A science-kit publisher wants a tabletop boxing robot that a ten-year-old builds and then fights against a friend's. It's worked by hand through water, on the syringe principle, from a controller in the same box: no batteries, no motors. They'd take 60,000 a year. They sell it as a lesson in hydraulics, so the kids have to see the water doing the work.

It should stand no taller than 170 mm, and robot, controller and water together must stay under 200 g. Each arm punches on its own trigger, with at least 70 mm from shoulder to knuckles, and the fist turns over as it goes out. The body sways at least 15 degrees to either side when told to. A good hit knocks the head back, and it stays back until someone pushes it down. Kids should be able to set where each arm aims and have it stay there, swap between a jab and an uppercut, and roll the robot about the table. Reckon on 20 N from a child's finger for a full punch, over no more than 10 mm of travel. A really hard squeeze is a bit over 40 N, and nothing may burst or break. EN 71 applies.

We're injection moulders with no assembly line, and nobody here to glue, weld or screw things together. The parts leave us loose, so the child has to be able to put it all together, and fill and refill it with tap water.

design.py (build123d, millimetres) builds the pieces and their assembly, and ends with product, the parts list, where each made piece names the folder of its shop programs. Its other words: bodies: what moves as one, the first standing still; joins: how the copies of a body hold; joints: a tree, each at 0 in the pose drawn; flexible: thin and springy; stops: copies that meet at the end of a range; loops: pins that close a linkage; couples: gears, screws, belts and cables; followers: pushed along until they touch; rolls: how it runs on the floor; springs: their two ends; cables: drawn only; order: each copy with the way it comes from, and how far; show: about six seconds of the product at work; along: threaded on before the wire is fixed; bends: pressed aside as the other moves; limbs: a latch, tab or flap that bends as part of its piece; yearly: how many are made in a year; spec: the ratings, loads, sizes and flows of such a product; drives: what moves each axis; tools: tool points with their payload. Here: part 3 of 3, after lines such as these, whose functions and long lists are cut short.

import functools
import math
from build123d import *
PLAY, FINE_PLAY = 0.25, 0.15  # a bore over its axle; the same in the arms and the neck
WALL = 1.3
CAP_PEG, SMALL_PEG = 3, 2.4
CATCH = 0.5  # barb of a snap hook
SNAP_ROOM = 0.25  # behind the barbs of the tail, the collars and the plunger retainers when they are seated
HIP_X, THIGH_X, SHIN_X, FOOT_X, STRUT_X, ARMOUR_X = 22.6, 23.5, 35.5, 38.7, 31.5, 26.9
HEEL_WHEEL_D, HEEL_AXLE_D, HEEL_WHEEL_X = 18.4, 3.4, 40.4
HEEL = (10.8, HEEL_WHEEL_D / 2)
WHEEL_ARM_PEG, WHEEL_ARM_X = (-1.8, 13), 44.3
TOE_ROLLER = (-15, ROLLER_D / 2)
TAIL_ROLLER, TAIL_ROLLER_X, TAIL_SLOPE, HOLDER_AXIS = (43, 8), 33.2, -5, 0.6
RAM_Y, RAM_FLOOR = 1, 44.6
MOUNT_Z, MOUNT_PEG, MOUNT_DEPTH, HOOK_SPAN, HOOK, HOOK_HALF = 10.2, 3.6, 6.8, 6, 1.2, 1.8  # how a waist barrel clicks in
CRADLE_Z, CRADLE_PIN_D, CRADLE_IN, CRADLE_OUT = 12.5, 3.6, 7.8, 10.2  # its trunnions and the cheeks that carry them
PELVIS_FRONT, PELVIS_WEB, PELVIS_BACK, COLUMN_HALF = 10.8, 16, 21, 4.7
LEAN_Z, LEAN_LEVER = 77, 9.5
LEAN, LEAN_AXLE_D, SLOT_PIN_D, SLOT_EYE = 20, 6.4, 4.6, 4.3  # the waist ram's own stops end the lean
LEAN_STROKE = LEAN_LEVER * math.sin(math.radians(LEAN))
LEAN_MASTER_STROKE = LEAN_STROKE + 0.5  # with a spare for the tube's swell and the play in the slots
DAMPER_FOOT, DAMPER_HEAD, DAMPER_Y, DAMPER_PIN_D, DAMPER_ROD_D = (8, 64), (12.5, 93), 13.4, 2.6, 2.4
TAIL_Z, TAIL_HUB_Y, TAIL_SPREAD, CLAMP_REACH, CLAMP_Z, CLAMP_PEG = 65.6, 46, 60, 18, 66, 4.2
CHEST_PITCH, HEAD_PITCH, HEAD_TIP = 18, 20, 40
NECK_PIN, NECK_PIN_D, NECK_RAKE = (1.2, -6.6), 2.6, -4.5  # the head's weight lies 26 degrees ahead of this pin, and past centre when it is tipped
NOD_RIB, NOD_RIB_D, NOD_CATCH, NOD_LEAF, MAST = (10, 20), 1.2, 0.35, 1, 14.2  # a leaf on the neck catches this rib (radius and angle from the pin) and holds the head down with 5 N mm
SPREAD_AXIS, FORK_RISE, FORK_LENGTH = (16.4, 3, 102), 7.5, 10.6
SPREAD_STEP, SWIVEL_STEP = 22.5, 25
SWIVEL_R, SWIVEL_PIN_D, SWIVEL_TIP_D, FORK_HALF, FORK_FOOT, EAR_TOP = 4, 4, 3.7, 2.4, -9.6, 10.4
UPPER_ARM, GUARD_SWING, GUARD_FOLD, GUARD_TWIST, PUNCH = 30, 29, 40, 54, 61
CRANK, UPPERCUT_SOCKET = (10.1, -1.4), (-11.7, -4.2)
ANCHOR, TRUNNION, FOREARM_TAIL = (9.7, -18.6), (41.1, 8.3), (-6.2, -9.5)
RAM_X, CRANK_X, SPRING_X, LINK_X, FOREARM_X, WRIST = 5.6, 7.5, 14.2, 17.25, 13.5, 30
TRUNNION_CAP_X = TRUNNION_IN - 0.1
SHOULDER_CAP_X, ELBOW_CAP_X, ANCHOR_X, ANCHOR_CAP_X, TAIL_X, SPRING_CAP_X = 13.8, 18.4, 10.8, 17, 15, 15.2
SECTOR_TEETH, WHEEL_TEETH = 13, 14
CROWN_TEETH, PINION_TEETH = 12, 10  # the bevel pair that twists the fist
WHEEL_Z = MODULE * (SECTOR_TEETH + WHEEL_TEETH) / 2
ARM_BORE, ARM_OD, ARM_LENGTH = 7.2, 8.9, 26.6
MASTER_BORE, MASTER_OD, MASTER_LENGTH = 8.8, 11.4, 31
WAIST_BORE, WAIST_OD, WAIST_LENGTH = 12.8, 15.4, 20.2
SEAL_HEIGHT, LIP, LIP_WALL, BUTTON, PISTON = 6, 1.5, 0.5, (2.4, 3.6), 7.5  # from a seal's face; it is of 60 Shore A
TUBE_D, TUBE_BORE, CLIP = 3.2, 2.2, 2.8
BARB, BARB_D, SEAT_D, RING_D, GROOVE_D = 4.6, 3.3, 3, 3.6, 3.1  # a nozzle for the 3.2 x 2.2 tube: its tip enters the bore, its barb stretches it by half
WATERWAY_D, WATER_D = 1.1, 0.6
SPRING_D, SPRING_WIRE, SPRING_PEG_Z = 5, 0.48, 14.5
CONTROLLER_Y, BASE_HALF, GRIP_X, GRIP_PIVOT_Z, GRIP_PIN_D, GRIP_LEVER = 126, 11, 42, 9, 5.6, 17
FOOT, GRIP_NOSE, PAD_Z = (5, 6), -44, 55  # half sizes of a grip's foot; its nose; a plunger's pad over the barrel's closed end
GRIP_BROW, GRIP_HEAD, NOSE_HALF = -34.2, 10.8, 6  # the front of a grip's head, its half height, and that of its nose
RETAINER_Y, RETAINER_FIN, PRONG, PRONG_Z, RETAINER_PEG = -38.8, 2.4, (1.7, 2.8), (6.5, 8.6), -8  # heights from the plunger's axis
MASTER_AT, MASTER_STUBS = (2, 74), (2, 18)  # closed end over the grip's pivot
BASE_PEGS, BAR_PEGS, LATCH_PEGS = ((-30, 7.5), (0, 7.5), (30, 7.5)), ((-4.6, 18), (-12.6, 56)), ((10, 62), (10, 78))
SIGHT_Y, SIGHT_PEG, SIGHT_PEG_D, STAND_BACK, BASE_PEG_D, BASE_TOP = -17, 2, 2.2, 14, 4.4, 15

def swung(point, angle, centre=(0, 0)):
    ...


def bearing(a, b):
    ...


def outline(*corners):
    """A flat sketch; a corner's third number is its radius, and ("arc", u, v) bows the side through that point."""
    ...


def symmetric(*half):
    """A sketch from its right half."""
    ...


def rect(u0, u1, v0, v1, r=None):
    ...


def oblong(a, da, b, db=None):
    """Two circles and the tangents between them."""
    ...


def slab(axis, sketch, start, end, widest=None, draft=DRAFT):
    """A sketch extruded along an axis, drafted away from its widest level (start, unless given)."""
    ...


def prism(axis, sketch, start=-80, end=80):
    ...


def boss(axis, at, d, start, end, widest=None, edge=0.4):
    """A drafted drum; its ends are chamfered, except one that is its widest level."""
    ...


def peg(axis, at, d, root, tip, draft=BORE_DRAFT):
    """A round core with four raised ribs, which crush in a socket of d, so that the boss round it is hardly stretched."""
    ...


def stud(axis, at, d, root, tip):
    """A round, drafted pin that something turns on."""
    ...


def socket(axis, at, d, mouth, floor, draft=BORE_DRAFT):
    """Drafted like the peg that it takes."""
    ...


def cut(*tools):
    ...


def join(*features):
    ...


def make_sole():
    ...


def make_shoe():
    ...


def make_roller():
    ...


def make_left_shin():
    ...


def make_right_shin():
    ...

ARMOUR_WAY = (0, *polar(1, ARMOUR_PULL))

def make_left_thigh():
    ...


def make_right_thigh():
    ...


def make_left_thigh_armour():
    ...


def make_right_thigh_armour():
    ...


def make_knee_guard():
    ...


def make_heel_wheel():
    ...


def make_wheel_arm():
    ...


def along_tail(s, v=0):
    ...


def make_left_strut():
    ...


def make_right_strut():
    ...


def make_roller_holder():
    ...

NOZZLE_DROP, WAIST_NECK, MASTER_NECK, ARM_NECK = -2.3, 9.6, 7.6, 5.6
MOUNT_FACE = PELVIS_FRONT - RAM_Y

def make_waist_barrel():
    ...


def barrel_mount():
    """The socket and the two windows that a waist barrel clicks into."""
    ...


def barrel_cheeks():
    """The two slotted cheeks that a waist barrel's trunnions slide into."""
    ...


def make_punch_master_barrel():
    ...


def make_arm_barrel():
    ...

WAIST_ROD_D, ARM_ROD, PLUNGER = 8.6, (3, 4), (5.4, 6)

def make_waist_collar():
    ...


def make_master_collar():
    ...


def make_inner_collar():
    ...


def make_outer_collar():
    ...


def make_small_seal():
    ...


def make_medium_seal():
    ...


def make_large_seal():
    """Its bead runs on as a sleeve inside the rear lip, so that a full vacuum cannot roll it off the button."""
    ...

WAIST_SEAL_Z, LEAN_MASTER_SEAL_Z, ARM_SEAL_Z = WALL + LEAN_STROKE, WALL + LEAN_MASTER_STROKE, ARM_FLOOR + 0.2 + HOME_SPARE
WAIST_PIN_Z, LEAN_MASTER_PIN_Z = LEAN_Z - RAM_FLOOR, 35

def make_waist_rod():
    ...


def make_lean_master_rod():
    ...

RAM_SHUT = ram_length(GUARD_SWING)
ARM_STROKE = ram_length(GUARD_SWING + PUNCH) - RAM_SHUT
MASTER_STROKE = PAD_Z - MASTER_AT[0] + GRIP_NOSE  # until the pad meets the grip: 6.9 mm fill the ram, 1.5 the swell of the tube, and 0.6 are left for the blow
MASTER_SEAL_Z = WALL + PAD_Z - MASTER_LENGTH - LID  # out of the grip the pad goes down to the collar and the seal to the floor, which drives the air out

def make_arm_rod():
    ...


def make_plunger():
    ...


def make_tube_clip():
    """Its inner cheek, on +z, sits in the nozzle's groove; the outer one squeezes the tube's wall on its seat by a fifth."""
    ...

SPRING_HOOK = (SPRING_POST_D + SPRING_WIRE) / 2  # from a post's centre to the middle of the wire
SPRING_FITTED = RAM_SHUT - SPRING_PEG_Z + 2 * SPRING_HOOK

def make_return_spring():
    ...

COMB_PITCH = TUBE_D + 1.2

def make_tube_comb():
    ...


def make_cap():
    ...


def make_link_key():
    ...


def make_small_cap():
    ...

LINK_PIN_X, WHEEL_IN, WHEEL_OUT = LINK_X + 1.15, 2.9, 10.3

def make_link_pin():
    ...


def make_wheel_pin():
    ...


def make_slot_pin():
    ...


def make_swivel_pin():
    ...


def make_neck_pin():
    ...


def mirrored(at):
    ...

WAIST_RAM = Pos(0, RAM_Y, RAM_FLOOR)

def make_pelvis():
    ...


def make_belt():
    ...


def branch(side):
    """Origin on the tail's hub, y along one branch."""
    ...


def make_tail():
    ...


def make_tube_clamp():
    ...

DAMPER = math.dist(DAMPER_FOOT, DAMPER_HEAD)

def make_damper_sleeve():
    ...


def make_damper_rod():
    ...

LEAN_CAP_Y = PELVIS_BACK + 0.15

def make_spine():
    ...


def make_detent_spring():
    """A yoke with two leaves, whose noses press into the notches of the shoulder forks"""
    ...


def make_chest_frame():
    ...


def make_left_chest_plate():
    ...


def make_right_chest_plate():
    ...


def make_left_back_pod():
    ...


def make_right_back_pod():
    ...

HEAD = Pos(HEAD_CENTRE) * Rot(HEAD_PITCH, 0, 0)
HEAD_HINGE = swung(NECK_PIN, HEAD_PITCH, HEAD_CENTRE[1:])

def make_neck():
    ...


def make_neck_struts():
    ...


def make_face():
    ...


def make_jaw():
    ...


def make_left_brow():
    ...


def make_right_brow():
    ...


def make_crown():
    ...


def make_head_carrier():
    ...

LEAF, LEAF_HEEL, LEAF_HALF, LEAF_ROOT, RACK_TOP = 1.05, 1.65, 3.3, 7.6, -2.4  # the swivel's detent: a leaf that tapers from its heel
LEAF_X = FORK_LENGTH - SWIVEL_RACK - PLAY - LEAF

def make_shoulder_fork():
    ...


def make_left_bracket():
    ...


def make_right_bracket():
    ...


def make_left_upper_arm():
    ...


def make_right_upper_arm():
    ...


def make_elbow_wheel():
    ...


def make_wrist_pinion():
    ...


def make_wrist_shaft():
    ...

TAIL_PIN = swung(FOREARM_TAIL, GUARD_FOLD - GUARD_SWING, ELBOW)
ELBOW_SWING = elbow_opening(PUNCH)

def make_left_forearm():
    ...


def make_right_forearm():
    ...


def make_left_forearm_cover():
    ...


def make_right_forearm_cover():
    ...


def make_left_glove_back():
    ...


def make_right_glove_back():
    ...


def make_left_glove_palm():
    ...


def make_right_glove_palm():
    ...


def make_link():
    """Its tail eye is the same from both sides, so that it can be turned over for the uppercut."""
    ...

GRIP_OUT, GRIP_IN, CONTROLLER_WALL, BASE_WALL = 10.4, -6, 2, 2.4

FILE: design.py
GRIP_TOP, GRIP_CHIN = MASTER_AT[1] + GRIP_HEAD, MASTER_AT[1] - GRIP_HEAD
SIGHT_Z, LATCH_RIB, LATCH_X = GRIP_TOP + 1.2, 0.9, 3


def sight_sockets():
    return [socket("Z", at, SIGHT_PEG_D, SIGHT_Z, SIGHT_Z - 3.4) for at in mirrored((SIGHT_PEG, SIGHT_Y))]


@functools.cache
def grip():
    def shell(w):
        side = outline((18 - w, 10 + w, 3 - w), (15.4 - w, 50, 30), (14.4 - w, GRIP_TOP - w, 6 - w), (GRIP_BROW + w, GRIP_TOP - w, 2.6 - w), (GRIP_BROW + w, GRIP_CHIN + w, 2.6 - w), (-18.7 + w, GRIP_CHIN + w, 2 + w), (-7.4 + w, 10 + w, 3 - w))
        body = slab("X", side, GRIP_IN - w, GRIP_OUT - w, GRIP_IN - w if w else 0)
        return body if w else body.fillet(1.5, body.faces().sort_by(Axis.X)[-1].edges())

    def nose(w):
        half = NOSE_HALF - w
        end_view = outline((GRIP_IN - 1, z - half - w / 6), (half + 0.6, z - half, 4.2 - w), (half + 0.6, z + half, 4.2 - w), (GRIP_IN - 1, z + half + w / 6))
        return slab("X", rect(GRIP_NOSE + w, GRIP_BROW + 1 - 0.7 * w, z - half, z + half), GRIP_IN - w / 2, 8, GRIP_IN if w else 0).intersect(prism("Y", end_view)).solid()

    y, z = MASTER_AT
    with BuildPart() as part:
        join(shell(0), nose(0))
        join(slab("X", rect(GRIP_NOSE + 0.6, GRIP_BROW + 2, z + NOSE_HALF - 1, GRIP_TOP - 0.3, 1), GRIP_IN, RETAINER_FIN, 0))  # the fin that the retainer clicks through
        join(slab("X", oblong((RETAINER_Y, z + RETAINER_PEG), 4.6, (RETAINER_Y, z - NOSE_HALF + 1)), GRIP_IN, 1, 0))
        cut(shell(CONTROLLER_WALL), nose(1.6), socket("X", (RETAINER_Y, z + RETAINER_PEG), SMALL_PEG, GRIP_IN, -0.6))
        cut(slab("X", rect(RETAINER_Y - PRONG[1] - 0.25, RETAINER_Y + PRONG[1] + 0.25, z + PRONG_Z[0] - 0.3, z + PRONG_Z[1] + 0.3), GRIP_IN - 0.1, RETAINER_FIN + 0.1, draft=0.5))
        thick, wide = FOOT  # a channel, whose cheeks run on up into the shell
        join(slab("X", outline((-wide, 11), (-wide, -4.6, 1), (wide, -4.6, 1), (wide, 11)), -thick, thick, 0))
        cheeks = rect(wide - 2.3, wide - 0.1, 11, 26), outline((2.3 - wide, 11), (0.1 - wide, 11), (-wide - 1.6, 16.6), (2.3 - wide, 16.6))
        join(*(slab("X", cheek, GRIP_OUT - 1.2, -thick + 0.2, draft=0.5) for cheek in cheeks))
        cut(slab("X", rect(2.4 - wide, wide - 2.4, -2.6, 9.4, 0.6), -thick - 0.1, thick - 2.4))
        join(slab("X", rect(y + 4.7, 13.4, z - 2.2, z - 0.4), GRIP_OUT - 1.2, -2.9))  # takes the finger's thrust from the barrel's end
        for v, front, back in ((26, -10, 16), (44, -13.8, 15)):  # low ribs, which the tube passes
            join(slab("X", rect(front, back, v - 0.6, v + 0.6), GRIP_OUT - 1.4, 3))
        for s in MASTER_STUBS:
            join(boss("X", (y - s, z), 4.8, GRIP_OUT - 1.2, 5.9, edge=0))
            cut(socket("X", (y - s, z), SMALL_PEG, 5.9, GRIP_OUT - 0.9))
        for (u, v), to_wall in [(at, -3.4) for at in BAR_PEGS] + [(at, 3.7) for at in LATCH_PEGS]:
            join(slab("X", outline((u + to_wall, v - 2.5), (u, v - 2.5), ("arc", u - math.copysign(2.5, to_wall), v), (u, v + 2.5), (u + to_wall, v + 2.5)), GRIP_OUT - 1.2, GRIP_IN))
            cut(socket("X", (u, v), 2, GRIP_IN, 0))
        cut(slab("X", rect(-13.2, -2.8, GRIP_CHIN + 3, GRIP_TOP + 2, 1), GRIP_OUT + 1, 2.6), prism("X", rect(-28, -26.4, z - 3.4, z + 3.4), 7, 12), slab("X", rect(GRIP_NOSE - 2, GRIP_BROW + 3, z - 3.4, z + 3.4), GRIP_IN - 1, 3.1))
        cut(*(prism("X", outline((u - 1.3, GRIP_TOP + 0.2), (u - 0.3, GRIP_TOP - 1), (u + 0.3, GRIP_TOP - 1), (u + 1.3, GRIP_TOP + 0.2)), GRIP_IN - 1, 4) for u in (-11.4, -8, -4.6)))
        join(slab("X", rect(-19, -13.6, GRIP_CHIN + 2.4, z + 3, 0.8), GRIP_OUT - 0.5, GRIP_OUT + 0.6, draft=10))
        cut(*(prism("X", oblong(a, 0.9, b), GRIP_OUT - 0.4, 12) for a, b in (((-2, 63), (5, 55)), ((6.2, 54.4), (13, 54.4)), ((3, 40), (1.6, 43.6)))))
        cut(*(boss("X", at, 1.8, 12, GRIP_OUT - 0.5, edge=0) for at in ((9.6, 78), (9.6, 62), (1.6, 64), (-13.4, 56), (-6, 32))))
        cut(*(prism("X", oblong((14, v), 0.9, (2, v + 7)), GRIP_OUT - 0.4, 12) for v in (16, 23, 30)), prism("X", oblong((-1, 14), 0.9, (-11, 60)), GRIP_OUT - 0.4, 12))
        join(slab("X", rect(SIGHT_Y - 2.4, SIGHT_Y + 2.4, GRIP_TOP - 1.4, SIGHT_Z), GRIP_IN, 4.6, 0), slab("X", rect(SIGHT_Y - 2.2, SIGHT_Y + 2.2, GRIP_TOP - 3.4, GRIP_TOP - 1), GRIP_OUT - 1.2, GRIP_IN))
        cut(*sight_sockets(), slab("X", rect(12, 16, z - LATCH_RIB - 0.1, z + LATCH_RIB + 0.1), GRIP_IN - 0.1, 0.1 - LATCH_X))  # the notch keys the barrel latch
    return part.part


def make_left_grip():
    with BuildPart() as part:
        add(grip())
        join(*(peg("Y", (0, 0), GRIP_PIN_D + PLAY, side * (FOOT[1] - 0.2), side * (BASE_HALF - 0.8)) for side in (-1, 1)))
    return part.part


LEAN_MASTER_X, LEAN_MASTER_Y = LEAN_MASTER_PIN_Z - GRIP_X, STAND_BACK + MOUNT_FACE
ON_STAND = Plane((LEAN_MASTER_X, LEAN_MASTER_Y, GRIP_PIVOT_Z + GRIP_LEVER), x_dir=(0, 0, -1), z_dir=(-1, 0, 0)).location


def make_right_grip():
    with BuildPart() as part:
        add(grip().mirror(Plane.YZ))
        join(*(stud("Y", (0, 0), GRIP_PIN_D, side * (FOOT[1] - 0.2), side * (BASE_HALF - 0.8)) for side in (-1, 1)))
        web = slab("X", rect(16.4, LEAN_MASTER_Y - 1.8, GRIP_LEVER - 2.1, GRIP_LEVER + 2.1), -9, 6, 0)  # lever of the lean cylinder
        join(web.intersect(prism("Z", outline((-8, 16), (5, 16), (2.2, 19), (2.2, LEAN_MASTER_Y), (-1.2, LEAN_MASTER_Y)))).solid(), stud("Y", (0, GRIP_LEVER), SLOT_PIN_D, LEAN_MASTER_Y - 2, LEAN_MASTER_Y + 3))
    return part.part


def make_finger_bar():
    length = math.dist(*BAR_PEGS)
    with BuildPart() as bar:
        join(slab("X", oblong((0, -2), 7.4, (0, length + 4)), 0, -2.6))
        fillet(bar.faces().sort_by(Axis.X)[0].edges(), 1.6)
        join(*(peg("X", (0, z), 2, -0.2, 3.4) for z in (0, length)))
    return bar.part


def make_barrel_latch():
    """The same on both grips: its rib lies on the stub at the barrel's closed end, and keeps that end in."""
    length, stub = math.dist(*LATCH_PEGS), MASTER_AT[1] - LATCH_PEGS[0][1]
    with BuildPart() as latch:
        join(slab("X", rect(-5, 5, -4, length + 5, 3), 0, -2.4))
        fillet(latch.faces().sort_by(Axis.X)[0].edges(), 1.5)
        join(slab("X", rect(-4.6, 4.6, stub - LATCH_RIB, stub + LATCH_RIB), -0.2, -GRIP_IN - LATCH_X), *(peg("X", (0, s), 2, -0.2, 3.4) for s in (0, length)))
    return latch.part


def make_plunger_retainer():
    """A fork across the open side of a grip's nose: its pad guides the plunger, and its prongs click through the fin."""
    (inner, outer), (low, high), catch = PRONG, PRONG_Z, RETAINER_FIN - GRIP_IN + SNAP_ROOM
    with BuildPart() as retainer:
        join(slab("X", outline((1.9, RETAINER_PEG - 2.2, 1), (1.9, 0), (outer, 1.6), (outer, high), (inner - 0.2, high), (inner - 0.2, 5), ("arc", 0, 3.6), (0.2 - inner, 5), (0.2 - inner, high), (-outer, high), (-outer, 1.6), (-1.9, 0), (-1.9, RETAINER_PEG - 2.2, 1)), 0, -1.6))
        join(slab("X", rect(-1.2, 1.2, -2.8, 2.8), -0.2, -GRIP_IN - PLUNGER[0] / 2 - PLAY), peg("X", (0, RETAINER_PEG), SMALL_PEG, -0.2, 4.4))
        for side in (-1, 1):
            prong = ((0, inner), (catch + 1.8, inner + 0.15), (catch + 1.8, outer - 0.1), (catch + 0.4, outer + CATCH), (catch, outer + CATCH + 0.05), (catch, outer + 0.1), (0, outer))
            join(slab("X", rect(-5, 5, low, high), 0, catch + 2, draft=0.5).intersect(prism("Z", outline(*((x, side * v) for x, v in prong)))).solid())
    return retainer.part


def make_sight():
    with BuildPart() as sight:
        join(slab("Y", symmetric((4, 0), (5.6, 2.6, 1), (3.8, 13.4, 1.6)), -1.3, 1.3, 0), *(peg("Z", at, SIGHT_PEG_D, 0.2, -3.2) for at in mirrored((SIGHT_PEG, 0))))
        cut(slab("Y", symmetric((3.9, 3.4, 0.6), (2.5, 11.8, 0.6)), -2, 2))
    return sight.part


GRIP_TILT = math.degrees(math.asin(LEAN_MASTER_STROKE / GRIP_LEVER))


def base_half(side):
    """The front (side -1) or the back (1) of the controller's base."""
    x, (thick, wide), top = GRIP_X, FOOT, GRIP_PIVOT_Z + 7

    def rail(w):
        end = x + GRIP_OUT + 1 - w
        corners = [(-end, w, 3 - w), (end, w, 3 - w), (end, 19 - w, 3 - w), (x - 8 + w, 19 - w), (x - 16 + w / 2, BASE_TOP - w), (14 - x, BASE_TOP - w), (11 - x, top - w), (-end, top - w, 3 - w)]
        return slab("Y", outline(*corners), -side * bool(w), side * (BASE_HALF - w))

    reach = thick / math.cos(math.radians(GRIP_TILT)) + (top - GRIP_PIVOT_Z) * math.tan(math.radians(GRIP_TILT))
    with BuildPart() as half:
        join(rail(0))
        cut(rail(BASE_WALL))
        for at in mirrored((x, GRIP_PIVOT_Z)):
            join(boss("Y", at, 9.6, side * (BASE_HALF - 1), side * (wide + 0.2)))
            cut(socket("Y", at, GRIP_PIN_D + PLAY, side * (wide + 0.2), side * 12))
        cut(*(prism("Y", rect(u - gap, u + gap, 13, 20), -wide - 0.2, wide + 0.2) for u, gap in ((-x, reach), (x, thick + 0.1))))
        for u, v in BASE_PEGS:  # each on a bulkhead: they keep the halves from sliding when the grips are wrung
            join(boss("Y", (u, v), 7.4 if side < 0 else 5.6, side * (BASE_HALF - 1), 0, edge=0), slab("Y", rect(u - 0.8, u + 0.8, 1, BASE_TOP - 1), side * (BASE_HALF - 1), 0, draft=0.5))
            if side < 0:
                cut(socket("Y", (u, v), BASE_PEG_D, 0, -9))
            else:
                join(peg("Y", (u, v), BASE_PEG_D, 0.2, -5))
                cut(boss("Y", (u, v), 2.6, BASE_HALF + 1, 2))
    return half.part


def make_base_front():
    return base_half(-1)


def make_base_back():
    z, x, front = GRIP_PIVOT_Z + GRIP_LEVER, LEAN_MASTER_X - MOUNT_Z, STAND_BACK - MOUNT_DEPTH
    top = z + CRADLE_OUT + 0.4
    with BuildPart() as base:
        add(base_half(1))
        join(slab("Y", outline((x - 8.2, BASE_TOP - 1.6), (x + 8.2, BASE_TOP - 1.6), (x + 8.2, top, 1.6), (x - 8.2, top, 1.6)), front, STAND_BACK))  # stand of the lean cylinder
        join(*(cheek.moved(ON_STAND) for cheek in barrel_cheeks()))
        cut(*(slab("Y", rect(x - 6, x + 6, z + side * 3.8, z + side * (CRADLE_IN - 0.3), 0.8), STAND_BACK + 0.1, front + CONTROLLER_WALL) for side in (-1, 1)), *(hole.moved(ON_STAND) for hole in barrel_mount()))
    return base.part


# Places
TURN_Z, NO_TURN = Rot(0, 0, 180), Rot(0, 0, 0)


def twin(place):
    """The same place on the robot's right side."""
    p = Plane(place)
    return Plane((-p.origin.X, p.origin.Y, p.origin.Z), x_dir=(p.x_dir.X, -p.x_dir.Y, -p.x_dir.Z), z_dir=(-p.z_dir.X, p.z_dir.Y, p.z_dir.Z)).location


def pair(place, turn=TURN_Z):
    """Left and right place of a piece that both sides share."""
    return [place, twin(place) * turn]


def aimed(x, a, b):
    """At a in the side view, with z toward b."""
    return Pos(x, *a) * Rot(bearing(a, b) - 90, 0, 0)


def spot(place, *at):
    return [round(v, 3) for v in (place * Pos(*at)).position]


def heading(place, *way):
    return [round(v, 5) for v in (place * Pos(*way)).position - place.position]


FORK = Pos(SPREAD_AXIS) * Rot(0, -FORK_RISE, 0)
BRACKET = FORK * Pos(FORK_LENGTH, 0, 0) * Rot(0, 0, -SWIVEL_STEP)
ARM = BRACKET * Rot(-GUARD_SWING, 0, 0)
FOREARM = ARM * Pos(0, 0, -UPPER_ARM) * Rot(GUARD_FOLD, 0, 0)
SHOULDER_CAP, ELBOW_CAP = BRACKET * Pos(SHOULDER_CAP_X, 0, 0) * TURN_Z, ARM * Pos(ELBOW_CAP_X, 0, -UPPER_ARM) * TURN_Z
LINK_KEY, LINK_PIN = BRACKET * Pos(ANCHOR_CAP_X, *ANCHOR) * TURN_Z, FOREARM * Pos(LINK_PIN_X, *FOREARM_TAIL) * TURN_Z
WRIST_SHAFT = FOREARM * Pos(FOREARM_X, 0, 0) * Rot(0, 0, GUARD_TWIST)
FIST = WRIST_SHAFT * Pos(0, 0, WRIST)
ARM_RAM = BRACKET * aimed(RAM_X, TRUNNION, swung(CRANK, -GUARD_SWING))
SPRING = ARM_RAM * Pos(SPRING_X - RAM_X, 0, SPRING_PEG_Z - SPRING_HOOK) * Rot(0, 0, 90)
DAMPER_SLEEVE = Pos(DAMPER_FOOT[0], DAMPER_Y, DAMPER_FOOT[1]) * Rot(0, 90 - bearing(DAMPER_FOOT, DAMPER_HEAD), 0)
BASE = Pos(0, CONTROLLER_Y, 0)
GRIP = BASE * Pos(GRIP_X, 0, GRIP_PIVOT_Z)
MASTER = GRIP * Pos(0, *MASTER_AT) * Rot(90, 0, 0) * TURN_Z
LEAN_MASTER = BASE * ON_STAND
COMB = Pos(0, 88, 47) * Rot(-12, 0, 0)


def side_clip(place, neck):
    return place * Pos(0, neck, NOZZLE_DROP) * Rot(90, 0, 0) * TURN_Z


if __name__ == "__main__":
    sole, shoe, roller, knee_guard, heel_wheel, wheel_arm, holder = make_sole(), make_shoe(), make_roller(), make_knee_guard(), make_heel_wheel(), make_wheel_arm(), make_roller_holder()
    cap, small_cap, clip, clamp, sleeve, damper_rod = make_cap(), make_small_cap(), make_tube_clip(), make_tube_clamp(), make_damper_sleeve(), make_damper_rod()
    fork, swivel_pin, link, link_pin, wheel, wheel_pin, pinion, shaft = make_shoulder_fork(), make_swivel_pin(), make_link(), make_link_pin(), make_elbow_wheel(), make_wheel_pin(), make_wrist_pinion(), make_wrist_shaft()
    arm_barrel, arm_rod, small_seal, inner_collar, outer_collar, spring = make_arm_barrel(), make_arm_rod(), make_small_seal(), make_inner_collar(), make_outer_collar(), make_return_spring()
    master, plunger, medium_seal, master_collar, waist_collar, large_seal = make_punch_master_barrel(), make_plunger(), make_medium_seal(), make_master_collar(), make_waist_collar(), make_large_seal()
    link_key, waist_barrel, finger_bar, latch, sight, retainer = make_link_key(), make_waist_barrel(), make_finger_bar(), make_barrel_latch(), make_sight(), make_plunger_retainer()
    assembly = Compound(children=[
        Location() * make_pelvis(),  # Pelvis-1
        Location() * make_belt(),  # Belt-1
        Location() * make_tail(),  # Tail-1
        *[branch(side) * Pos(0, CLAMP_REACH, 68.4) * clamp for side in (1, -1)],  # Tube clamp
        Location() * make_left_thigh(),  # Left thigh-1
        Location() * make_right_thigh(),  # Right thigh-1
        Location() * make_left_thigh_armour(),  # Left thigh armour-1
        Location() * make_right_thigh_armour(),  # Right thigh armour-1
        *[place * knee_guard for place in pair(Pos(ARMOUR_X, 0, 0), NO_TURN)],  # Knee guard
        Location() * make_left_shin(),  # Left shin-1
        Location() * make_right_shin(),  # Right shin-1
        *[place * shoe for place in pair(Pos(FOOT_X, 0, 0), NO_TURN)],  # Shoe
        *[place * sole for place in pair(Pos(FOOT_X, 0, 0), NO_TURN)],  # Sole
        *[place * roller for at in ((FOOT_X, *TOE_ROLLER), (TAIL_ROLLER_X, *TAIL_ROLLER)) for place in pair(Pos(at))],  # Roller
        *[place * heel_wheel for place in pair(Pos(HEEL_WHEEL_X, *HEEL))],  # Heel wheel
        *[place * wheel_arm for place in pair(aimed(WHEEL_ARM_X, HEEL, WHEEL_ARM_PEG))],  # Wheel arm
        Location() * make_left_strut(),  # Left strut-1
        Location() * make_right_strut(),  # Right strut-1
        *[place * holder for place in pair(aimed(TAIL_ROLLER_X, TAIL_ROLLER, along_tail(1)))],  # Roller holder
        *[place * waist_barrel for place in (WAIST_RAM, LEAN_MASTER)],  # Waist barrel
        WAIST_RAM * make_waist_rod(),  # Waist rod-1
        *[place * Pos(0, 0, z) * large_seal for place, z in ((WAIST_RAM, WAIST_SEAL_Z), (LEAN_MASTER, LEAN_MASTER_SEAL_Z))],  # Large seal
        *[place * Rot(0, 0, angle) * waist_collar for place in (WAIST_RAM, LEAN_MASTER) for angle in (-90, 90)],  # Waist collar
        Pos(-LEAN_LEVER, -1.6, LEAN_Z) * Rot(0, 0, 90) * make_slot_pin(),  # Slot pin-1
        *[place * sleeve for place in pair(DAMPER_SLEEVE, NO_TURN)],  # Damper sleeve
        *[place * Pos(0, 0, DAMPER) * damper_rod for place in pair(DAMPER_SLEEVE, NO_TURN)],  # Damper rod
        Location() * make_spine(),  # Spine-1
        Location() * make_detent_spring(),  # Detent spring-1
        Location() * make_chest_frame(),  # Chest frame-1
        Location() * make_left_chest_plate(),  # Left chest plate-1
        Location() * make_right_chest_plate(),  # Right chest plate-1
        Location() * make_left_back_pod(),  # Left back pod-1
        Location() * make_right_back_pod(),  # Right back pod-1
        Location() * make_neck(),  # Neck-1
        Location() * make_neck_struts(),  # Neck struts-1
        HEAD * Pos(-4.4, *NECK_PIN) * make_neck_pin(),  # Neck pin-1
        HEAD * make_head_carrier(),  # Head carrier-1
        HEAD * make_face(),  # Face-1
        HEAD * make_jaw(),  # Jaw-1
        HEAD * make_crown(),  # Crown-1
        HEAD * make_left_brow(),  # Left brow-1
        HEAD * make_right_brow(),  # Right brow-1
        *[place * fork for place in pair(FORK)],  # Shoulder fork
        *[place * swivel_pin for place in pair(FORK * Pos(FORK_LENGTH, 0, EAR_TOP + 0.1) * Rot(0, 90, 0))],  # Swivel pin
        BRACKET * make_left_bracket(),  # Left bracket-1
        twin(BRACKET) * make_right_bracket(),  # Right bracket-1
        ARM * make_left_upper_arm(),  # Left upper arm-1
        twin(ARM) * make_right_upper_arm(),  # Right upper arm-1
        FOREARM * make_left_forearm(),  # Left forearm-1
        twin(FOREARM) * make_right_forearm(),  # Right forearm-1
        FOREARM * make_left_forearm_cover(),  # Left forearm cover-1
        twin(FOREARM) * make_right_forearm_cover(),  # Right forearm cover-1
        *[place * wheel for place in pair(FOREARM * Pos(0, 0, WHEEL_Z))],  # Elbow wheel
        *[place * wheel_pin for place in pair(FOREARM * Pos(WHEEL_IN - 0.1, 0, WHEEL_Z))],  # Wheel pin
        *[place * pinion for place in pair(WRIST_SHAFT, NO_TURN)],  # Wrist pinion
        *[place * shaft for place in pair(WRIST_SHAFT, NO_TURN)],  # Wrist shaft
        FIST * make_left_glove_back(),  # Left glove back-1
        twin(FIST) * make_right_glove_back(),  # Right glove back-1
        FIST * make_left_glove_palm(),  # Left glove palm-1
        twin(FIST) * make_right_glove_palm(),  # Right glove palm-1
        *[place * link for place in pair(BRACKET * aimed(0, ANCHOR, TAIL_PIN))],  # Link
        *[place * link_pin for place in pair(LINK_PIN)],  # Link pin
        *[place * link_key for place in pair(LINK_KEY)],  # Link key
        *[place * cap for at in (SHOULDER_CAP, ELBOW_CAP) for place in pair(at)],  # Cap
        Pos(0, LEAN_CAP_Y, LEAN_Z) * Rot(0, 0, -90) * cap,  # Cap-5
        *[place * arm_barrel for place in pair(ARM_RAM)],  # Arm barrel
        *[place * arm_rod for place in pair(ARM_RAM)],  # Arm rod
        *[place * small_seal for place in pair(ARM_RAM * Pos(0, 0, ARM_SEAL_Z))],  # Small seal
        *[place * outer_collar for place in pair(ARM_RAM)],  # Outer collar
        *[place * inner_collar for place in pair(ARM_RAM * TURN_Z)],  # Inner collar
        *[place * spring for place in pair(SPRING)],  # Return spring
        *[place * small_cap for z in (SPRING_PEG_Z, RAM_SHUT) for place in pair(ARM_RAM * Pos(SPRING_CAP_X - RAM_X, 0, z))],  # Spring cap
        *[place * small_cap for place in pair(ARM_RAM * TURN_Z * Pos(RAM_X - TRUNNION_CAP_X, 0, 0))],  # Trunnion cap
        *[place * clip for place in pair(ARM_RAM * Pos(0, 0, -ARM_NECK) * Rot(0, 0, 90), NO_TURN)],  # Tube clip
        *[place * clip for place in (*pair(side_clip(MASTER, MASTER_NECK), NO_TURN), side_clip(WAIST_RAM, WAIST_NECK) * Rot(0, 0, 90), side_clip(LEAN_MASTER, WAIST_NECK))],  # Tube clip
        BASE * make_base_front(),  # Base front-1
        BASE * make_base_back(),  # Base back-1
        GRIP * make_left_grip(),  # Left grip-1
        twin(GRIP) * make_right_grip(),  # Right grip-1
        *[place * finger_bar for place in pair(GRIP * aimed(GRIP_IN, *BAR_PEGS))],  # Finger bar
        *[place * latch for place in pair(GRIP * aimed(GRIP_IN, *LATCH_PEGS))],  # Barrel latch
        *[place * sight for place in pair(GRIP * Pos(0, SIGHT_Y, SIGHT_Z))],  # Sight
        *[place * retainer for place in pair(GRIP * Pos(GRIP_IN, RETAINER_Y, MASTER_AT[1]))],  # Plunger retainer
        *[place * master for place in pair(MASTER, NO_TURN)],  # Punch master barrel
        *[place * plunger for place in pair(MASTER, NO_TURN)],  # Plunger
        *[place * medium_seal for place in pair(MASTER * Pos(0, 0, MASTER_SEAL_Z))],  # Medium seal
        *[place * turn * master_collar for place in pair(MASTER, NO_TURN) for turn in (NO_TURN, TURN_Z)],  # Master collar
        LEAN_MASTER * make_lean_master_rod(),  # Lean master rod-1
        COMB * make_tube_comb(),  # Tube comb-1
    ])

BLUE, DARK, PALE, CLEAR = "#1f4fc4 plastic", "#3a3a40 plastic", "#cfd0d2 plastic", "clear #35b4e6 plastic"
FRAMES = {
    ("ABS", BLUE): ["Pelvis", "Tube clamp", "Left thigh armour", "Right thigh armour", "Shoe", "Roller", "Slot pin", "Spine", "Left back pod", "Right back pod", "Crown", "Left brow", "Right brow", "Elbow wheel", "Wrist pinion",
           "Left glove back", "Right glove back", "Left glove palm", "Right glove palm", "Cap", "Link key", "Arm rod", "Outer collar", "Inner collar", "Spring cap", "Tube clip", "Barrel latch", "Plunger", "Swivel pin"],
    ("ABS", DARK): ["Tail", "Left thigh", "Right thigh", "Left shin", "Right shin", "Heel wheel", "Wheel arm", "Roller holder", "Waist rod", "Waist collar", "Damper sleeve", "Chest frame", "Neck", "Face",
           "Left upper arm", "Right upper arm", "Left forearm", "Right forearm", "Link", "Trunnion cap", "Finger bar", "Master collar", "Lean master rod"],
    ("ABS", PALE): ["Belt", "Knee guard", "Sole", "Left strut", "Right strut", "Damper rod", "Left chest plate", "Right chest plate", "Neck struts", "Head carrier", "Jaw", "Left bracket", "Right bracket",
           "Left forearm cover", "Right forearm cover", "Wrist shaft", "Base front", "Base back", "Left grip", "Right grip", "Plunger retainer"],
    ("PC", CLEAR): ["Waist barrel", "Arm barrel", "Punch master barrel", "Sight", "Tube comb"],
    ("acetal (POM)", DARK): ["Shoulder fork", "Detent spring", "Neck pin", "Wheel pin", "Link pin"],  # what springs or wears
}
SEALS = {"Small seal": "black rubber", "Medium seal": "red rubber", "Large seal": "red rubber"}


def made(name, material, finish):
    return {"folder": "small_cap" if name in ("Spring cap", "Trunnion cap") else name.lower().replace(" ", "_"), "material": material, "finish": finish}


SIDES = (("left", "Left", 1, 1), ("right", "Right", -1, 2))
X, Y, Z = [1, 0, 0], [0, 1, 0], [0, 0, 1]
HERE = Location()

MASK_REST = 2  # mm of ram
FINGER = 20  # N on a trigger, 3.3 bar
SEAL_DRAG = 1.7  # N, of an oiled seal that this pressure opens
RAM_FORCE = (FINGER - SEAL_DRAG) * (ARM_BORE / MASTER_BORE) ** 2 - SEAL_DRAG
SUCTION_FORCE = 0.08 * math.pi / 4 * WAIST_BORE**2 - SEAL_DRAG  # at 0.8 bar
bodies = {
    "frame": ["Pelvis-1"],  # with it the controller's base and left grip, which only the tubes tie to the robot, and the comb that hangs on the tubes
    "torso": ["Spine-1", "Chest frame-1", "Left chest plate-1", "Right chest plate-1", "Left back pod-1", "Right back pod-1", "Neck-1", "Neck struts-1", "Slot pin-1", "Cap-5", "Detent spring-1"],
    "waist piston": ["Waist rod-1", "Large seal-1"],
    "head": ["Head carrier-1", "Face-1", "Jaw-1", "Crown-1", "Left brow-1", "Right brow-1", "Neck pin-1"],
    "right grip": ["Right grip-1", "Finger bar-2", "Barrel latch-2", "Sight-2", "Plunger retainer-2", "Punch master barrel-2", "Master collar-3", "Master collar-4", "Tube clip-4"],
    "lean piston": ["Lean master rod-1", "Large seal-2"],
}
joints = [
    {"name": "lean", "type": "hinge", "on": "frame", "moves": "torso", "at": [0, PELVIS_FRONT, LEAN_Z], "axis": Y, "range": [-LEAN, LEAN]},
    {"name": "waist ram", "type": "slide", "on": "frame", "moves": "waist piston", "at": spot(WAIST_RAM, 0, 0, WAIST_LENGTH), "axis": Z, "range": [-LEAN_STROKE, LEAN_STROKE]},
    {"name": "head", "type": "hinge", "on": "torso", "moves": "head", "at": [0, *HEAD_HINGE], "axis": [-1, 0, 0], "range": [0, HEAD_TIP], "holds_by": ["head catch", "Head carrier-1"]},
    {"name": "grip tilt", "type": "hinge", "on": "frame", "moves": "right grip", "at": spot(twin(GRIP), 0, 0, 0), "axis": Y, "range": [-GRIP_TILT, GRIP_TILT], "holds_by": "hand"},
    {"name": "lean master", "type": "slide", "on": "frame", "moves": "lean piston", "at": spot(LEAN_MASTER, 0, 0, WAIST_LENGTH), "axis": X, "range": [-LEAN_MASTER_STROKE, LEAN_MASTER_STROKE]},
]
loops = [
    {"between": ["waist piston", "torso"], "type": "slot", "at": [-LEAN_LEVER, RAM_Y, LEAN_Z], "axis": Y, "along": X},
    {"between": ["lean piston", "right grip"], "type": "slot", "at": spot(LEAN_MASTER, 0, 0, LEAN_MASTER_PIN_Z), "axis": Y, "along": Z},
]
couples = [{"follows": "lean master", "drive": "waist ram", "ratio": LEAN_MASTER_STROKE / LEAN_STROKE, "cable": True}]
drives = [{"joint": "waist ram", "by": ["Waist barrel-1", "Waist rod-1"], "rated": round(SUCTION_FORCE), "peak": 25, "speed": 20}]  # rated by suction, the peak by pressure
presses = [("Pelvis-1", c) for c in ("Belt-1", "Waist barrel-1")] + [("Spine-1", c) for c in ("Chest frame-1", "Detent spring-1", "Slot pin-1", "Cap-5")]
presses += [("Neck-1", "Chest frame-1"), ("Neck-1", "Neck struts-1"), ("Neck pin-1", "Head carrier-1"), ("Face-1", "Jaw-1"), ("Face-1", "Crown-1"), ("Waist collar-1", "Waist collar-2"), ("Waist collar-3", "Waist collar-4")]
presses += [("Base front-1", "Base back-1"), ("Base front-1", "Left grip-1"), ("Base back-1", "Left grip-1"), ("Base back-1", "Waist barrel-2")]
snaps = [("Face-1", "Head carrier-1"), ("Large seal-1", "Waist rod-1"), ("Large seal-2", "Lean master rod-1"), ("Tube clip-5", "Waist barrel-1"), ("Tube clip-6", "Waist barrel-2")]
snaps += [("Tail-1", "Pelvis-1"), ("Waist barrel-1", "Pelvis-1"), ("Waist barrel-2", "Base back-1")]
stops = [{"joint": "head", "at": at, "between": ["Head carrier-1", "Neck-1"]} for at in (0, HEAD_TIP)]
limbs = [{"name": "head catch", "of": "Neck-1", "box": [[-1.8, HEAD_HINGE[0] + 1.6, HEAD_HINGE[1] + 3.2], [1.8, HEAD_HINGE[0] + 10, HEAD_HINGE[1] + MAST - 1.6]], "at": [0, HEAD_HINGE[0] + 3, HEAD_HINGE[1] + MAST - 1.6], "axis": [-1, 0, 0], "range": [0, 4]}]
followers = [{"joint": "head catch", "between": ["head catch", "Head carrier-1"], "toward": -1}]
springs, tools, wheels = [], [], []
steps = {}

# Water circuits: there is no electric supply. Each tube is 3.2 x 2.2 soft polyurethane and the oil is silicone, neither of which crazes PC; a child's hardest press gives 7 bar.
#   left and right trigger (bore 8.8, 20 N, 3.3 bar) -> tube through the comb and the tail's clamp -> arm ram (bore 7.2, 11 N); the spring returns arm, water and trigger, with 2.9 N in guard against 1.2 N of drag
#   right grip's tilt -> lean master (bore 12.8) -> tube through the comb -> waist ram (bore 12.8), by pressure one way and suction the other
TUBE = "#27b3dc plastic"

def circuit(ram_side, way, master_side):
    """A tube from nozzle to nozzle, and in it the column of water that ties the ram's piston to the master's."""
    return [{"d": TUBE_D, "finish": TUBE, "through": way}, {"d": WATER_D, "finish": "clear", "through": [*ram_side, *way, *master_side]}]


def outlet(piston_body, barrel_body, place, face):
    """From a piston's face down the stub and round into the nozzle."""
    return [[piston_body, spot(place, 0, 0, face + LIP), heading(place, 0, 0, -1)], [barrel_body, spot(place, 0, 0, NOZZLE_DROP + 2), heading(place, 0, 0, -1)], [barrel_body, spot(place, 0, 2, NOZZLE_DROP), heading(place, *Y)]]


def inlet(*outlet_of):
    return [[body, at, [-v for v in way]] for body, at, way in reversed(outlet(*outlet_of))]


cables = circuit(outlet("waist piston", "frame", WAIST_RAM, WAIST_SEAL_Z), [
    ["frame", spot(WAIST_RAM, 0, WAIST_NECK + BARB, NOZZLE_DROP), Y], ["frame", [4.4, 31, 57], [0.15, 0, 1]], ["frame", [4.4, 31, 72], Z], ["frame", [2.2, 43, 84], [-0.25, 1, 0]],
    ["frame", [0, 55, 72], [0, 0, -1]], ["frame", [0, 55, 65], [0, 0, -1]], ["frame", [0, 69, 51], heading(COMB, *Y)], ["frame", spot(COMB, 0, 0, 0), heading(COMB, *Y)], ["frame", [-4, 112, 35], [-0.2, 1, -0.5]],
    ["frame", spot(LEAN_MASTER, 0, WAIST_NECK + BARB, NOZZLE_DROP), Y]], inlet("lean piston", "frame", LEAN_MASTER, LEAN_MASTER_SEAL_Z))


def put(copy, way=None, travel=20):
    return {"put": [copy], "from": way, "travel": travel} if way else {"put": [copy]}


def locked(copy, way, at, travel):
    """A key: pushed in, then given a quarter turn."""
    return put(copy, way, travel) | {"turn": {"at": at, "axis": way, "angle": 90}}


def group(name, *inner):
    return {"group": name, "steps": list(inner)}


def cylinder(name, place, rod_copy, seal_copy, barrel_copy, collars, split):
    """Seal on the rod, barrel over the seal, the two halves of the collar round its mouth."""
    back = [-v for v in place(*Z)]
    return group(name, put(rod_copy), put(seal_copy, back, 8), put(barrel_copy, back, 32), put(collars[0], place(*split), 12), put(collars[1], [-v for v in place(*split)], 12))


for side, Side, s, n in SIDES:
    at = lambda place, *p: [a * b for a, b in zip(spot(place, *p), (s, 1, 1))]
    way = lambda place, *v: [a * b for a, b in zip(heading(place, *v), (s, 1, 1))]
    about = lambda place, *v: [a * b for a, b in zip(heading(place, *v), (1, s, s))]
    own = lambda *names: [f"{Side} {name}-1" for name in names]
    hinge = lambda name, on, moves, place, p, axis, **more: {"name": f"{side} {name}", "type": "hinge", "on": on if on in ("frame", "torso") else f"{side} {on}", "moves": f"{side} {moves}", "at": at(place, *p), "axis": about(place, *axis), **more}
    thigh, shin, strut, armour, bracket, upper_arm, forearm, cover, glove_back, glove_palm = own("thigh", "shin", "strut", "thigh armour", "bracket", "upper arm", "forearm", "forearm cover", "glove back", "glove palm")
    plate, pod, brow, grip_copy = own("chest plate", "back pod", "brow", "grip")
    holder_body, collars = "frame" if s > 0 else "right grip", [f"Master collar-{2 * n - k}" for k in (1, 0)]
    bodies |= {f"{side} {name}": copies for name, copies in {
        "heel wheel": [f"Heel wheel-{n}"], "toe roller": [f"Roller-{n}"], "tail roller": [f"Roller-{n + 2}"], "sleeve": [f"Damper sleeve-{n}"], "damper rod": [f"Damper rod-{n}"],
        "fork": [f"Shoulder fork-{n}"], "bracket": [bracket, f"Swivel pin-{n}", f"Cap-{n}", f"Link key-{n}"], "upper arm": [upper_arm, f"Cap-{n + 2}"],
        "forearm": [forearm, cover, f"Wheel pin-{n}", f"Link pin-{n}"], "elbow wheel": [f"Elbow wheel-{n}"], "fist": [glove_back, glove_palm, f"Wrist shaft-{n}", f"Wrist pinion-{n}"], "link": [f"Link-{n}"],
        "barrel": [f"Arm barrel-{n}", f"Outer collar-{n}", f"Inner collar-{n}", f"Spring cap-{n}", f"Trunnion cap-{n}", f"Tube clip-{n}", f"Return spring-{n}"],
        "piston": [f"Arm rod-{n}", f"Small seal-{n}", f"Spring cap-{n + 2}"], "plunger": [f"Plunger-{n}", f"Medium seal-{n}"]}.items()}
    joints += [
        hinge("heel wheel", "frame", "heel wheel", HERE, (HEEL_WHEEL_X, *HEEL), X),
        hinge("toe roller", "frame", "toe roller", HERE, (FOOT_X, *TOE_ROLLER), X),
        hinge("tail roller", "frame", "tail roller", HERE, (TAIL_ROLLER_X, *TAIL_ROLLER), X),
        hinge("damper swing", "frame", "sleeve", DAMPER_SLEEVE, (0, 0, 0), Y),
        {"name": f"{side} damper", "type": "slide", "on": f"{side} sleeve", "moves": f"{side} damper rod", "at": at(DAMPER_SLEEVE, 0, 0, 12), "axis": way(DAMPER_SLEEVE, *Z), "range": [math.dist(DAMPER_FOOT, swung((DAMPER_HEAD[0], DAMPER_HEAD[1] - LEAN_Z), a, (0, LEAN_Z))) - DAMPER for a in (-LEAN, LEAN)]},
        # Set to jab at a spread of 45, or of 22.5 when turned in, the arm's guard is with its glove resting on the mask, up to MASK_REST of ram short of the elbow's stop
        hinge("spread", "torso", "fork", FORK, (0, 0, 0), (0, -1, 0), range=[0, 2 * SPREAD_STEP], after={f"{side} ram": MASK_REST}, holds_by=["Detent spring-1", f"Shoulder fork-{n}"]),
        hinge("swivel", "fork", "bracket", BRACKET, (0, 0, 0), Z, range=[0, 2 * SWIVEL_STEP], holds_by=[f"{side} swivel catch", bracket]),  # by the nose of the fork's leaf in the bracket's notches
        hinge("punch", "bracket", "upper arm", BRACKET, (9, 0, 0), (-1, 0, 0), range=[0, PUNCH]),
        hinge("elbow", "upper arm", "forearm", FOREARM, (FOREARM_X, 0, 0), X, range=[0, ELBOW_SWING]),
        hinge("link swing", "bracket", "link", BRACKET, (LINK_X, *ANCHOR), X),
        hinge("elbow wheel", "forearm", "elbow wheel", FOREARM, (6, 0, WHEEL_Z), X),
        hinge("wrist", "forearm", "fist", WRIST_SHAFT, (0, 0, WRIST), Z),
        hinge("trunnion", "bracket", "barrel", ARM_RAM, (-7, 0, 0), X),
        {"name": f"{side} ram", "type": "slide", "on": f"{side} barrel", "moves": f"{side} piston", "at": at(ARM_RAM, 0, 0, ARM_LENGTH), "axis": way(ARM_RAM, *Z), "range": [0, ARM_STROKE]},
        {"name": f"{side} trigger", "type": "slide", "on": holder_body, "moves": f"{side} plunger", "at": at(MASTER, 0, 0, MASTER_LENGTH), "axis": way(MASTER, 0, 0, -1), "range": [0, MASTER_STROKE]},
    ]
    loops += [
        {"between": [f"{side} link", f"{side} forearm"], "at": at(BRACKET, LINK_X, *TAIL_PIN), "axis": about(BRACKET, *X)},
        {"between": [f"{side} piston", f"{side} upper arm"], "at": at(ARM, 9, *CRANK), "axis": about(BRACKET, *X)},
        {"between": [f"{side} damper rod", "torso"], "at": at(DAMPER_SLEEVE, 0, 0, DAMPER), "axis": Y},
    ]
    couples += [
        {"follows": f"{side} elbow wheel", "drive": f"{side} elbow", "ratio": SECTOR_TEETH / WHEEL_TEETH, "between": [f"Elbow wheel-{n}", upper_arm]},
        {"follows": f"{side} wrist", "drive": f"{side} elbow wheel", "ratio": CROWN_TEETH / PINION_TEETH, "between": [f"Wrist pinion-{n}", f"Elbow wheel-{n}"]},
        {"follows": f"{side} trigger", "drive": f"{side} ram", "ratio": MASTER_STROKE / ARM_STROKE, "cable": True},
    ]
    # Turned in, both arms aim at one spot: they punch in turn.
    drives += [{"joint": f"{side} ram", "by": [f"Arm barrel-{n}", f"Arm rod-{n}"], "rated": round(RAM_FORCE), "peak": round(2 * RAM_FORCE), "speed": 80}]
    tools += [{"on": glove_back, "at": at(FIST, 0, 0, 25), "payload_kg": 0}]
    springs += [{"copy": f"Return spring-{n}", "from": [f"{side} barrel", at(SPRING, 0, 0, 0)], "to": [f"{side} piston", at(SPRING, 0, 0, SPRING_FITTED)]}]
    wheels += [[f"{side} heel wheel", f"Heel wheel-{n}"], [f"{side} toe roller", f"Roller-{n}"]]
    stops += [{"joint": f"{side} spread", "at": a, "between": [f"Shoulder fork-{n}", "Spine-1"]} for a in (0, 2 * SPREAD_STEP)]
    stops += [{"joint": f"{side} swivel", "at": a, "between": [bracket, f"Shoulder fork-{n}"]} for a in (0, 2 * SWIVEL_STEP)]
    stops += [{"joint": f"{side} elbow", "at": a, "between": [forearm, upper_arm]} for a in (0, ELBOW_SWING)]
    limbs += [{"name": f"{side} swivel catch", "of": f"Shoulder fork-{n}", "box": [[LEAF_X - 0.3, -LEAF_HALF - 0.2, -4.4], [LEAF_X + 2.6, LEAF_HALF + 0.2, LEAF_ROOT - 0.6]], "at": at(FORK, LEAF_X + LEAF / 2, 0, LEAF_ROOT - 0.6), "axis": about(FORK, *Y), "range": [0, 7]}]
    followers += [{"joint": f"{side} swivel catch", "between": [f"{side} swivel catch", bracket], "toward": -1}]
    presses += [(thigh, c) for c in ("Pelvis-1", "Belt-1", shin, armour, f"Knee guard-{n}")] + [(shin, c) for c in (strut, f"Sole-{n}", f"Wheel arm-{n}")]
    presses += [(strut, f"Wheel arm-{n}"), (strut, f"Roller holder-{n}"), (f"Sole-{n}", f"Shoe-{n}"), ("Tail-1", f"Tube clamp-{n}"), ("Chest frame-1", plate), ("Spine-1", pod), ("Face-1", brow)]
    presses += [(bracket, c) for c in (f"Swivel pin-{n}", f"Cap-{n}", f"Link key-{n}")] + [(upper_arm, f"Cap-{n + 2}")] + [(forearm, c) for c in (cover, f"Wheel pin-{n}", f"Link pin-{n}")]
    presses += [(f"Wrist shaft-{n}", f"Wrist pinion-{n}"), (glove_back, glove_palm), (f"Outer collar-{n}", f"Inner collar-{n}"), (f"Outer collar-{n}", f"Spring cap-{n}"), (f"Arm rod-{n}", f"Spring cap-{n + 2}")]
    presses += [(f"Arm barrel-{n}", f"Trunnion cap-{n}"), tuple(collars)] + [(grip_copy, f"{c}-{n}") for c in ("Finger bar", "Barrel latch", "Sight", "Punch master barrel", "Plunger retainer")]
    snaps += [(f"Small seal-{n}", f"Arm rod-{n}"), (f"Medium seal-{n}", f"Plunger-{n}"), (f"Tube clip-{n}", f"Arm barrel-{n}"), (f"Tube clip-{n + 2}", f"Punch master barrel-{n}")]
    snaps += [(f"Outer collar-{n}", f"Inner collar-{n}"), tuple(collars), (f"Plunger retainer-{n}", grip_copy)]
    clamp_at = branch(1) * Pos(0, CLAMP_REACH, CLAMP_Z - 1)
    cables += circuit([[f"{side} piston", at(ARM_RAM, 0, 0, ARM_SEAL_Z + LIP), way(ARM_RAM, 0, 0, -1)]], [
        [f"{side} barrel", at(ARM_RAM, 0, 0, -ARM_NECK - BARB), way(ARM_RAM, 0, 0, -1)], [f"{side} barrel", at(HERE, 61, 66, 118), way(HERE, 0.6, 0.6, -0.5)], [f"{side} bracket", at(HERE, 65.5, 72, 99), way(HERE, -0.15, 0, -1)],
        ["frame", at(HERE, 45, 54, 73), way(HERE, -0.8, -0.45, -0.45)], ["frame", at(HERE, 29, 47.5, 66.5), way(HERE, -1, 0, -0.25)], ["frame", at(clamp_at, 0, 0, 0), way(clamp_at, -1, 0, 0)],
        ["frame", at(COMB, COMB_PITCH, 0, 0), way(COMB, *Y)], ["frame", at(HERE, 16, 116, 42), way(HERE, 0.7, 0.7, -0.1)], [holder_body, at(GRIP, -9, 4.3, 38), way(GRIP, 0.8, 0, 0.6)],
        [holder_body, at(MASTER, 0, MASTER_NECK + BARB, NOZZLE_DROP), Z]], inlet(f"{side} plunger", holder_body, pair(MASTER, NO_TURN)[n - 1], MASTER_SEAL_Z))
    out, inward, arm_out, arm_in = way(HERE, *X), way(HERE, -1, 0, 0), way(BRACKET, *X), way(BRACKET, -1, 0, 0)
    ram = cylinder(f"{side} ram", lambda *v: way(ARM_RAM, *v), f"Arm rod-{n}", f"Small seal-{n}", f"Arm barrel-{n}", (f"Outer collar-{n}", f"Inner collar-{n}"), X)
    ram["steps"] += [put(f"Tube clip-{n}", way(ARM_RAM, -1, 0, 0), 8)]
    master_cylinder = cylinder(f"{side} master", lambda *v: heading(pair(MASTER, NO_TURN)[n - 1], *v), f"Plunger-{n}", f"Medium seal-{n}", f"Punch master barrel-{n}", collars, X)
    master_cylinder["steps"] += [put(f"Tube clip-{n + 2}", Y, 8)]
    steps[side] = {
        "leg": [
            group(f"{side} strut", put(strut), put(f"Roller-{n + 2}", out, 10), put(f"Roller holder-{n}", out, 10)),
            group(f"{side} sole", put(f"Sole-{n}"), put(f"Roller-{n}", Z, 8)),
            group(f"{side} foot", put(shin), put(f"@{side} strut", inward), put(f"Heel wheel-{n}", out, 12), put(f"Wheel arm-{n}", out, 6), put(f"Shoe-{n}", [0, 0, -1]), put(f"@{side} sole", [0, 0, -1], 10)),
            group(f"{side} leg", put(thigh), put(f"@{side} foot", out, 12), put(f"Knee guard-{n}", [0, -1, 0], 14), put(armour, list(ARMOUR_WAY), 14)),
            put(f"@{side} leg", out, 10)],
        "damper": [group(f"{side} damper", put(f"Damper sleeve-{n}"), put(f"Damper rod-{n}", way(DAMPER_SLEEVE, *Z), 10)), put(f"@{side} damper", [0, -1, 0], 10)],
        "shoulder": [put(bracket, arm_out, 14), put(f"Swivel pin-{n}", way(FORK, *Z), 23)],
        "arm": [
            ram, put(f"@{side} ram", arm_out, 10), put(f"Trunnion cap-{n}", arm_in, 5), put(upper_arm, arm_out, 16), locked(f"Cap-{n}", arm_out, at(SHOULDER_CAP, 0, 0, 0), 10),
            group(f"{side} forearm", put(forearm), put(f"Wrist pinion-{n}", arm_in, 12), put(f"Wrist shaft-{n}", way(FOREARM, *Z), 15), put(f"Elbow wheel-{n}", arm_in, 8), locked(f"Wheel pin-{n}", arm_in, at(FOREARM, 0, 0, WHEEL_Z), 16),
                  put(cover, way(FOREARM, 0, -1, 0), 14), put(glove_back, way(FIST, 0, -1, 0), 10), put(glove_palm, way(FIST, *Y), 8)),
            put(f"@{side} forearm", arm_out, 24), locked(f"Cap-{n + 2}", arm_out, at(ELBOW_CAP, 0, 0, 0), 10),
            put(f"Link-{n}", arm_out, 12), locked(f"Link pin-{n}", arm_out, at(LINK_PIN, 0, 0, 0), 12), locked(f"Link key-{n}", arm_out, at(LINK_KEY, 0, 0, 0), 14),
            put(f"Return spring-{n}", arm_out, 8), put(f"Spring cap-{n}", arm_out, 5), put(f"Spring cap-{n + 2}", arm_out, 5)],
        "grip": [master_cylinder, group(f"{side} grip", put(grip_copy), put(f"@{side} master", inward), put(f"Barrel latch-{n}", inward, 6), put(f"Plunger retainer-{n}", inward, 12), put(f"Finger bar-{n}", inward, 6), put(f"Sight-{n}", Z, 6))],
    }

FRONT = [0, -1, 0]
waist_cylinder = cylinder("waist ram", lambda *v: heading(WAIST_RAM, *v), "Waist rod-1", "Large seal-1", "Waist barrel-1", ("Waist collar-1", "Waist collar-2"), FRONT)
lean_cylinder = cylinder("lean master", lambda *v: heading(LEAN_MASTER, *v), "Lean master rod-1", "Large seal-2", "Waist barrel-2", ("Waist collar-3", "Waist collar-4"), FRONT)
waist_cylinder["steps"] += [put("Tube clip-5", X, 8)]
lean_cylinder["steps"] += [put("Tube clip-6", X, 8)]
on_both = lambda name: steps["left"][name] + steps["right"][name]


def bout(seconds, left=0, right=0, lean=0, head=0, roll=0, swivel=0, spread=0):
    shoulders = {f"{side} {name}": angle for side in ("left", "right") for name, angle in (("swivel", swivel * SWIVEL_STEP), ("spread", spread * SPREAD_STEP))}
    return {"move": {"left ram": left * ARM_STROKE, "right ram": right * ARM_STROKE, "lean": lean * LEAN, "head": head * HEAD_TIP, "roll": roll, **shoulders}, "seconds": seconds}


product = {
    "name": "Hydraulic boxing robot",
    "yearly": 60000,
    "pieces": {
        **{name: made(name, resin, finish) for (resin, finish), names in FRAMES.items() for name in names},
        "Detent spring": made("Detent spring", "acetal (POM)", DARK) | {"flexible": True},
        **{name: made(name, "rubber NBR", finish) for name, finish in SEALS.items()},
        "Return spring": made("Return spring", "spring steel", "steel"),
    },
    "bodies": bodies,
    "joins": [[*copies, "press"] for copies in presses] + [[*copies, "snap"] for copies in snaps],
    "joints": joints,
    "stops": stops,
    "loops": loops,
    "couples": couples,
    "limbs": limbs,
    "followers": followers,
    "bends": [["Detent spring-1", f"Shoulder fork-{n}"] for n in (1, 2)],
    "springs": springs,
    "drives": drives,
    "tools": tools,
    "cables": cables,
    "rolls": {"along": FRONT, "wheels": wheels},
    "order": [
        put("Pelvis-1"), put("Tail-1", Y, 10), *on_both("damper"),
        group("torso", put("Spine-1"), put("Detent spring-1", FRONT, 10), put("Shoulder fork-1", FRONT, 12), put("Shoulder fork-2", FRONT, 12), put("Chest frame-1", FRONT, 10), put("Neck struts-1", FRONT, 4), put("Neck-1", FRONT, 8),
              put("Left chest plate-1", FRONT, 10), put("Right chest plate-1", FRONT, 10)),
        put("@torso", FRONT, 18), locked("Cap-5", Y, [0, 0, LEAN_Z], 10), put("Left back pod-1", Y, 6), put("Right back pod-1", Y, 6),
        waist_cylinder, put("@waist ram", FRONT, 28), locked("Slot pin-1", FRONT, [-LEAN_LEVER, 0, LEAN_Z], 14), put("Belt-1", FRONT, 22), *on_both("leg"),
        put("Head carrier-1", heading(HEAD, *Y), 12), put("Neck pin-1", [-1, 0, 0], 14),
        group("mask", put("Face-1"), put("Left brow-1", heading(HEAD, *FRONT), 5), put("Right brow-1", heading(HEAD, *FRONT), 5), put("Jaw-1", heading(HEAD, *Y), 20)),
        put("@mask", heading(HEAD, *FRONT), 12), put("Crown-1", heading(HEAD, *Z), 12), *on_both("shoulder"), *on_both("arm"), *on_both("grip"), lean_cylinder,
        group("controller", put("Base back-1"), put("@left grip", FRONT, 8), put("@right grip", FRONT, 8), put("Base front-1", FRONT, 12), put("@lean master", Y, 10)),
        put("@controller", Y), put("Tube clamp-1", Z, 6), put("Tube clamp-2", Z, 6), put("Tube comb-1", [0, 0, -1], 6),
    ],
    "show": [
        bout(0.4, right=1), bout(0.4), bout(0.4, left=1), bout(0.4), bout(0.5, lean=-1), bout(0.8, lean=1), bout(0.7, roll=30, swivel=1), bout(0.4, roll=30, swivel=1, spread=1),
        bout(0.4, roll=30, swivel=1, spread=1, right=1), bout(0.5, roll=30, swivel=1, spread=1, left=1), bout(0.5, roll=30, swivel=1, spread=1, head=1), bout(0.5, roll=30, swivel=1), bout(0.6),
    ],
    "spec": {
        "grams": 175,
        "work": [{"drive": f"{side} ram", "by": "fluid", "out": f"{side} punch", "travel": PUNCH, "newtons": 30, "rated": round(RAM_FORCE)} for side in ("left", "right")]
        + [{"drive": "waist ram", "by": "fluid", "out": "lean", "travel": 2 * LEAN, "newtons": 40, "rated": round(SUCTION_FORCE)}],
        "flows": [{"of": "water", "bar": 3.3, "in": spot(place, 0, 0, WALL + 1), "out": spot(place, 0, neck + BARB - 0.5, NOZZLE_DROP), "bore": 1} for place, neck in ((MASTER, MASTER_NECK), (WAIST_RAM, WAIST_NECK))],
        "loads": [{"in": f"{barrel}-{n}", "bar": 7} for barrel in ("Arm barrel", "Punch master barrel", "Waist barrel") for n in (1, 2)],
    },
}
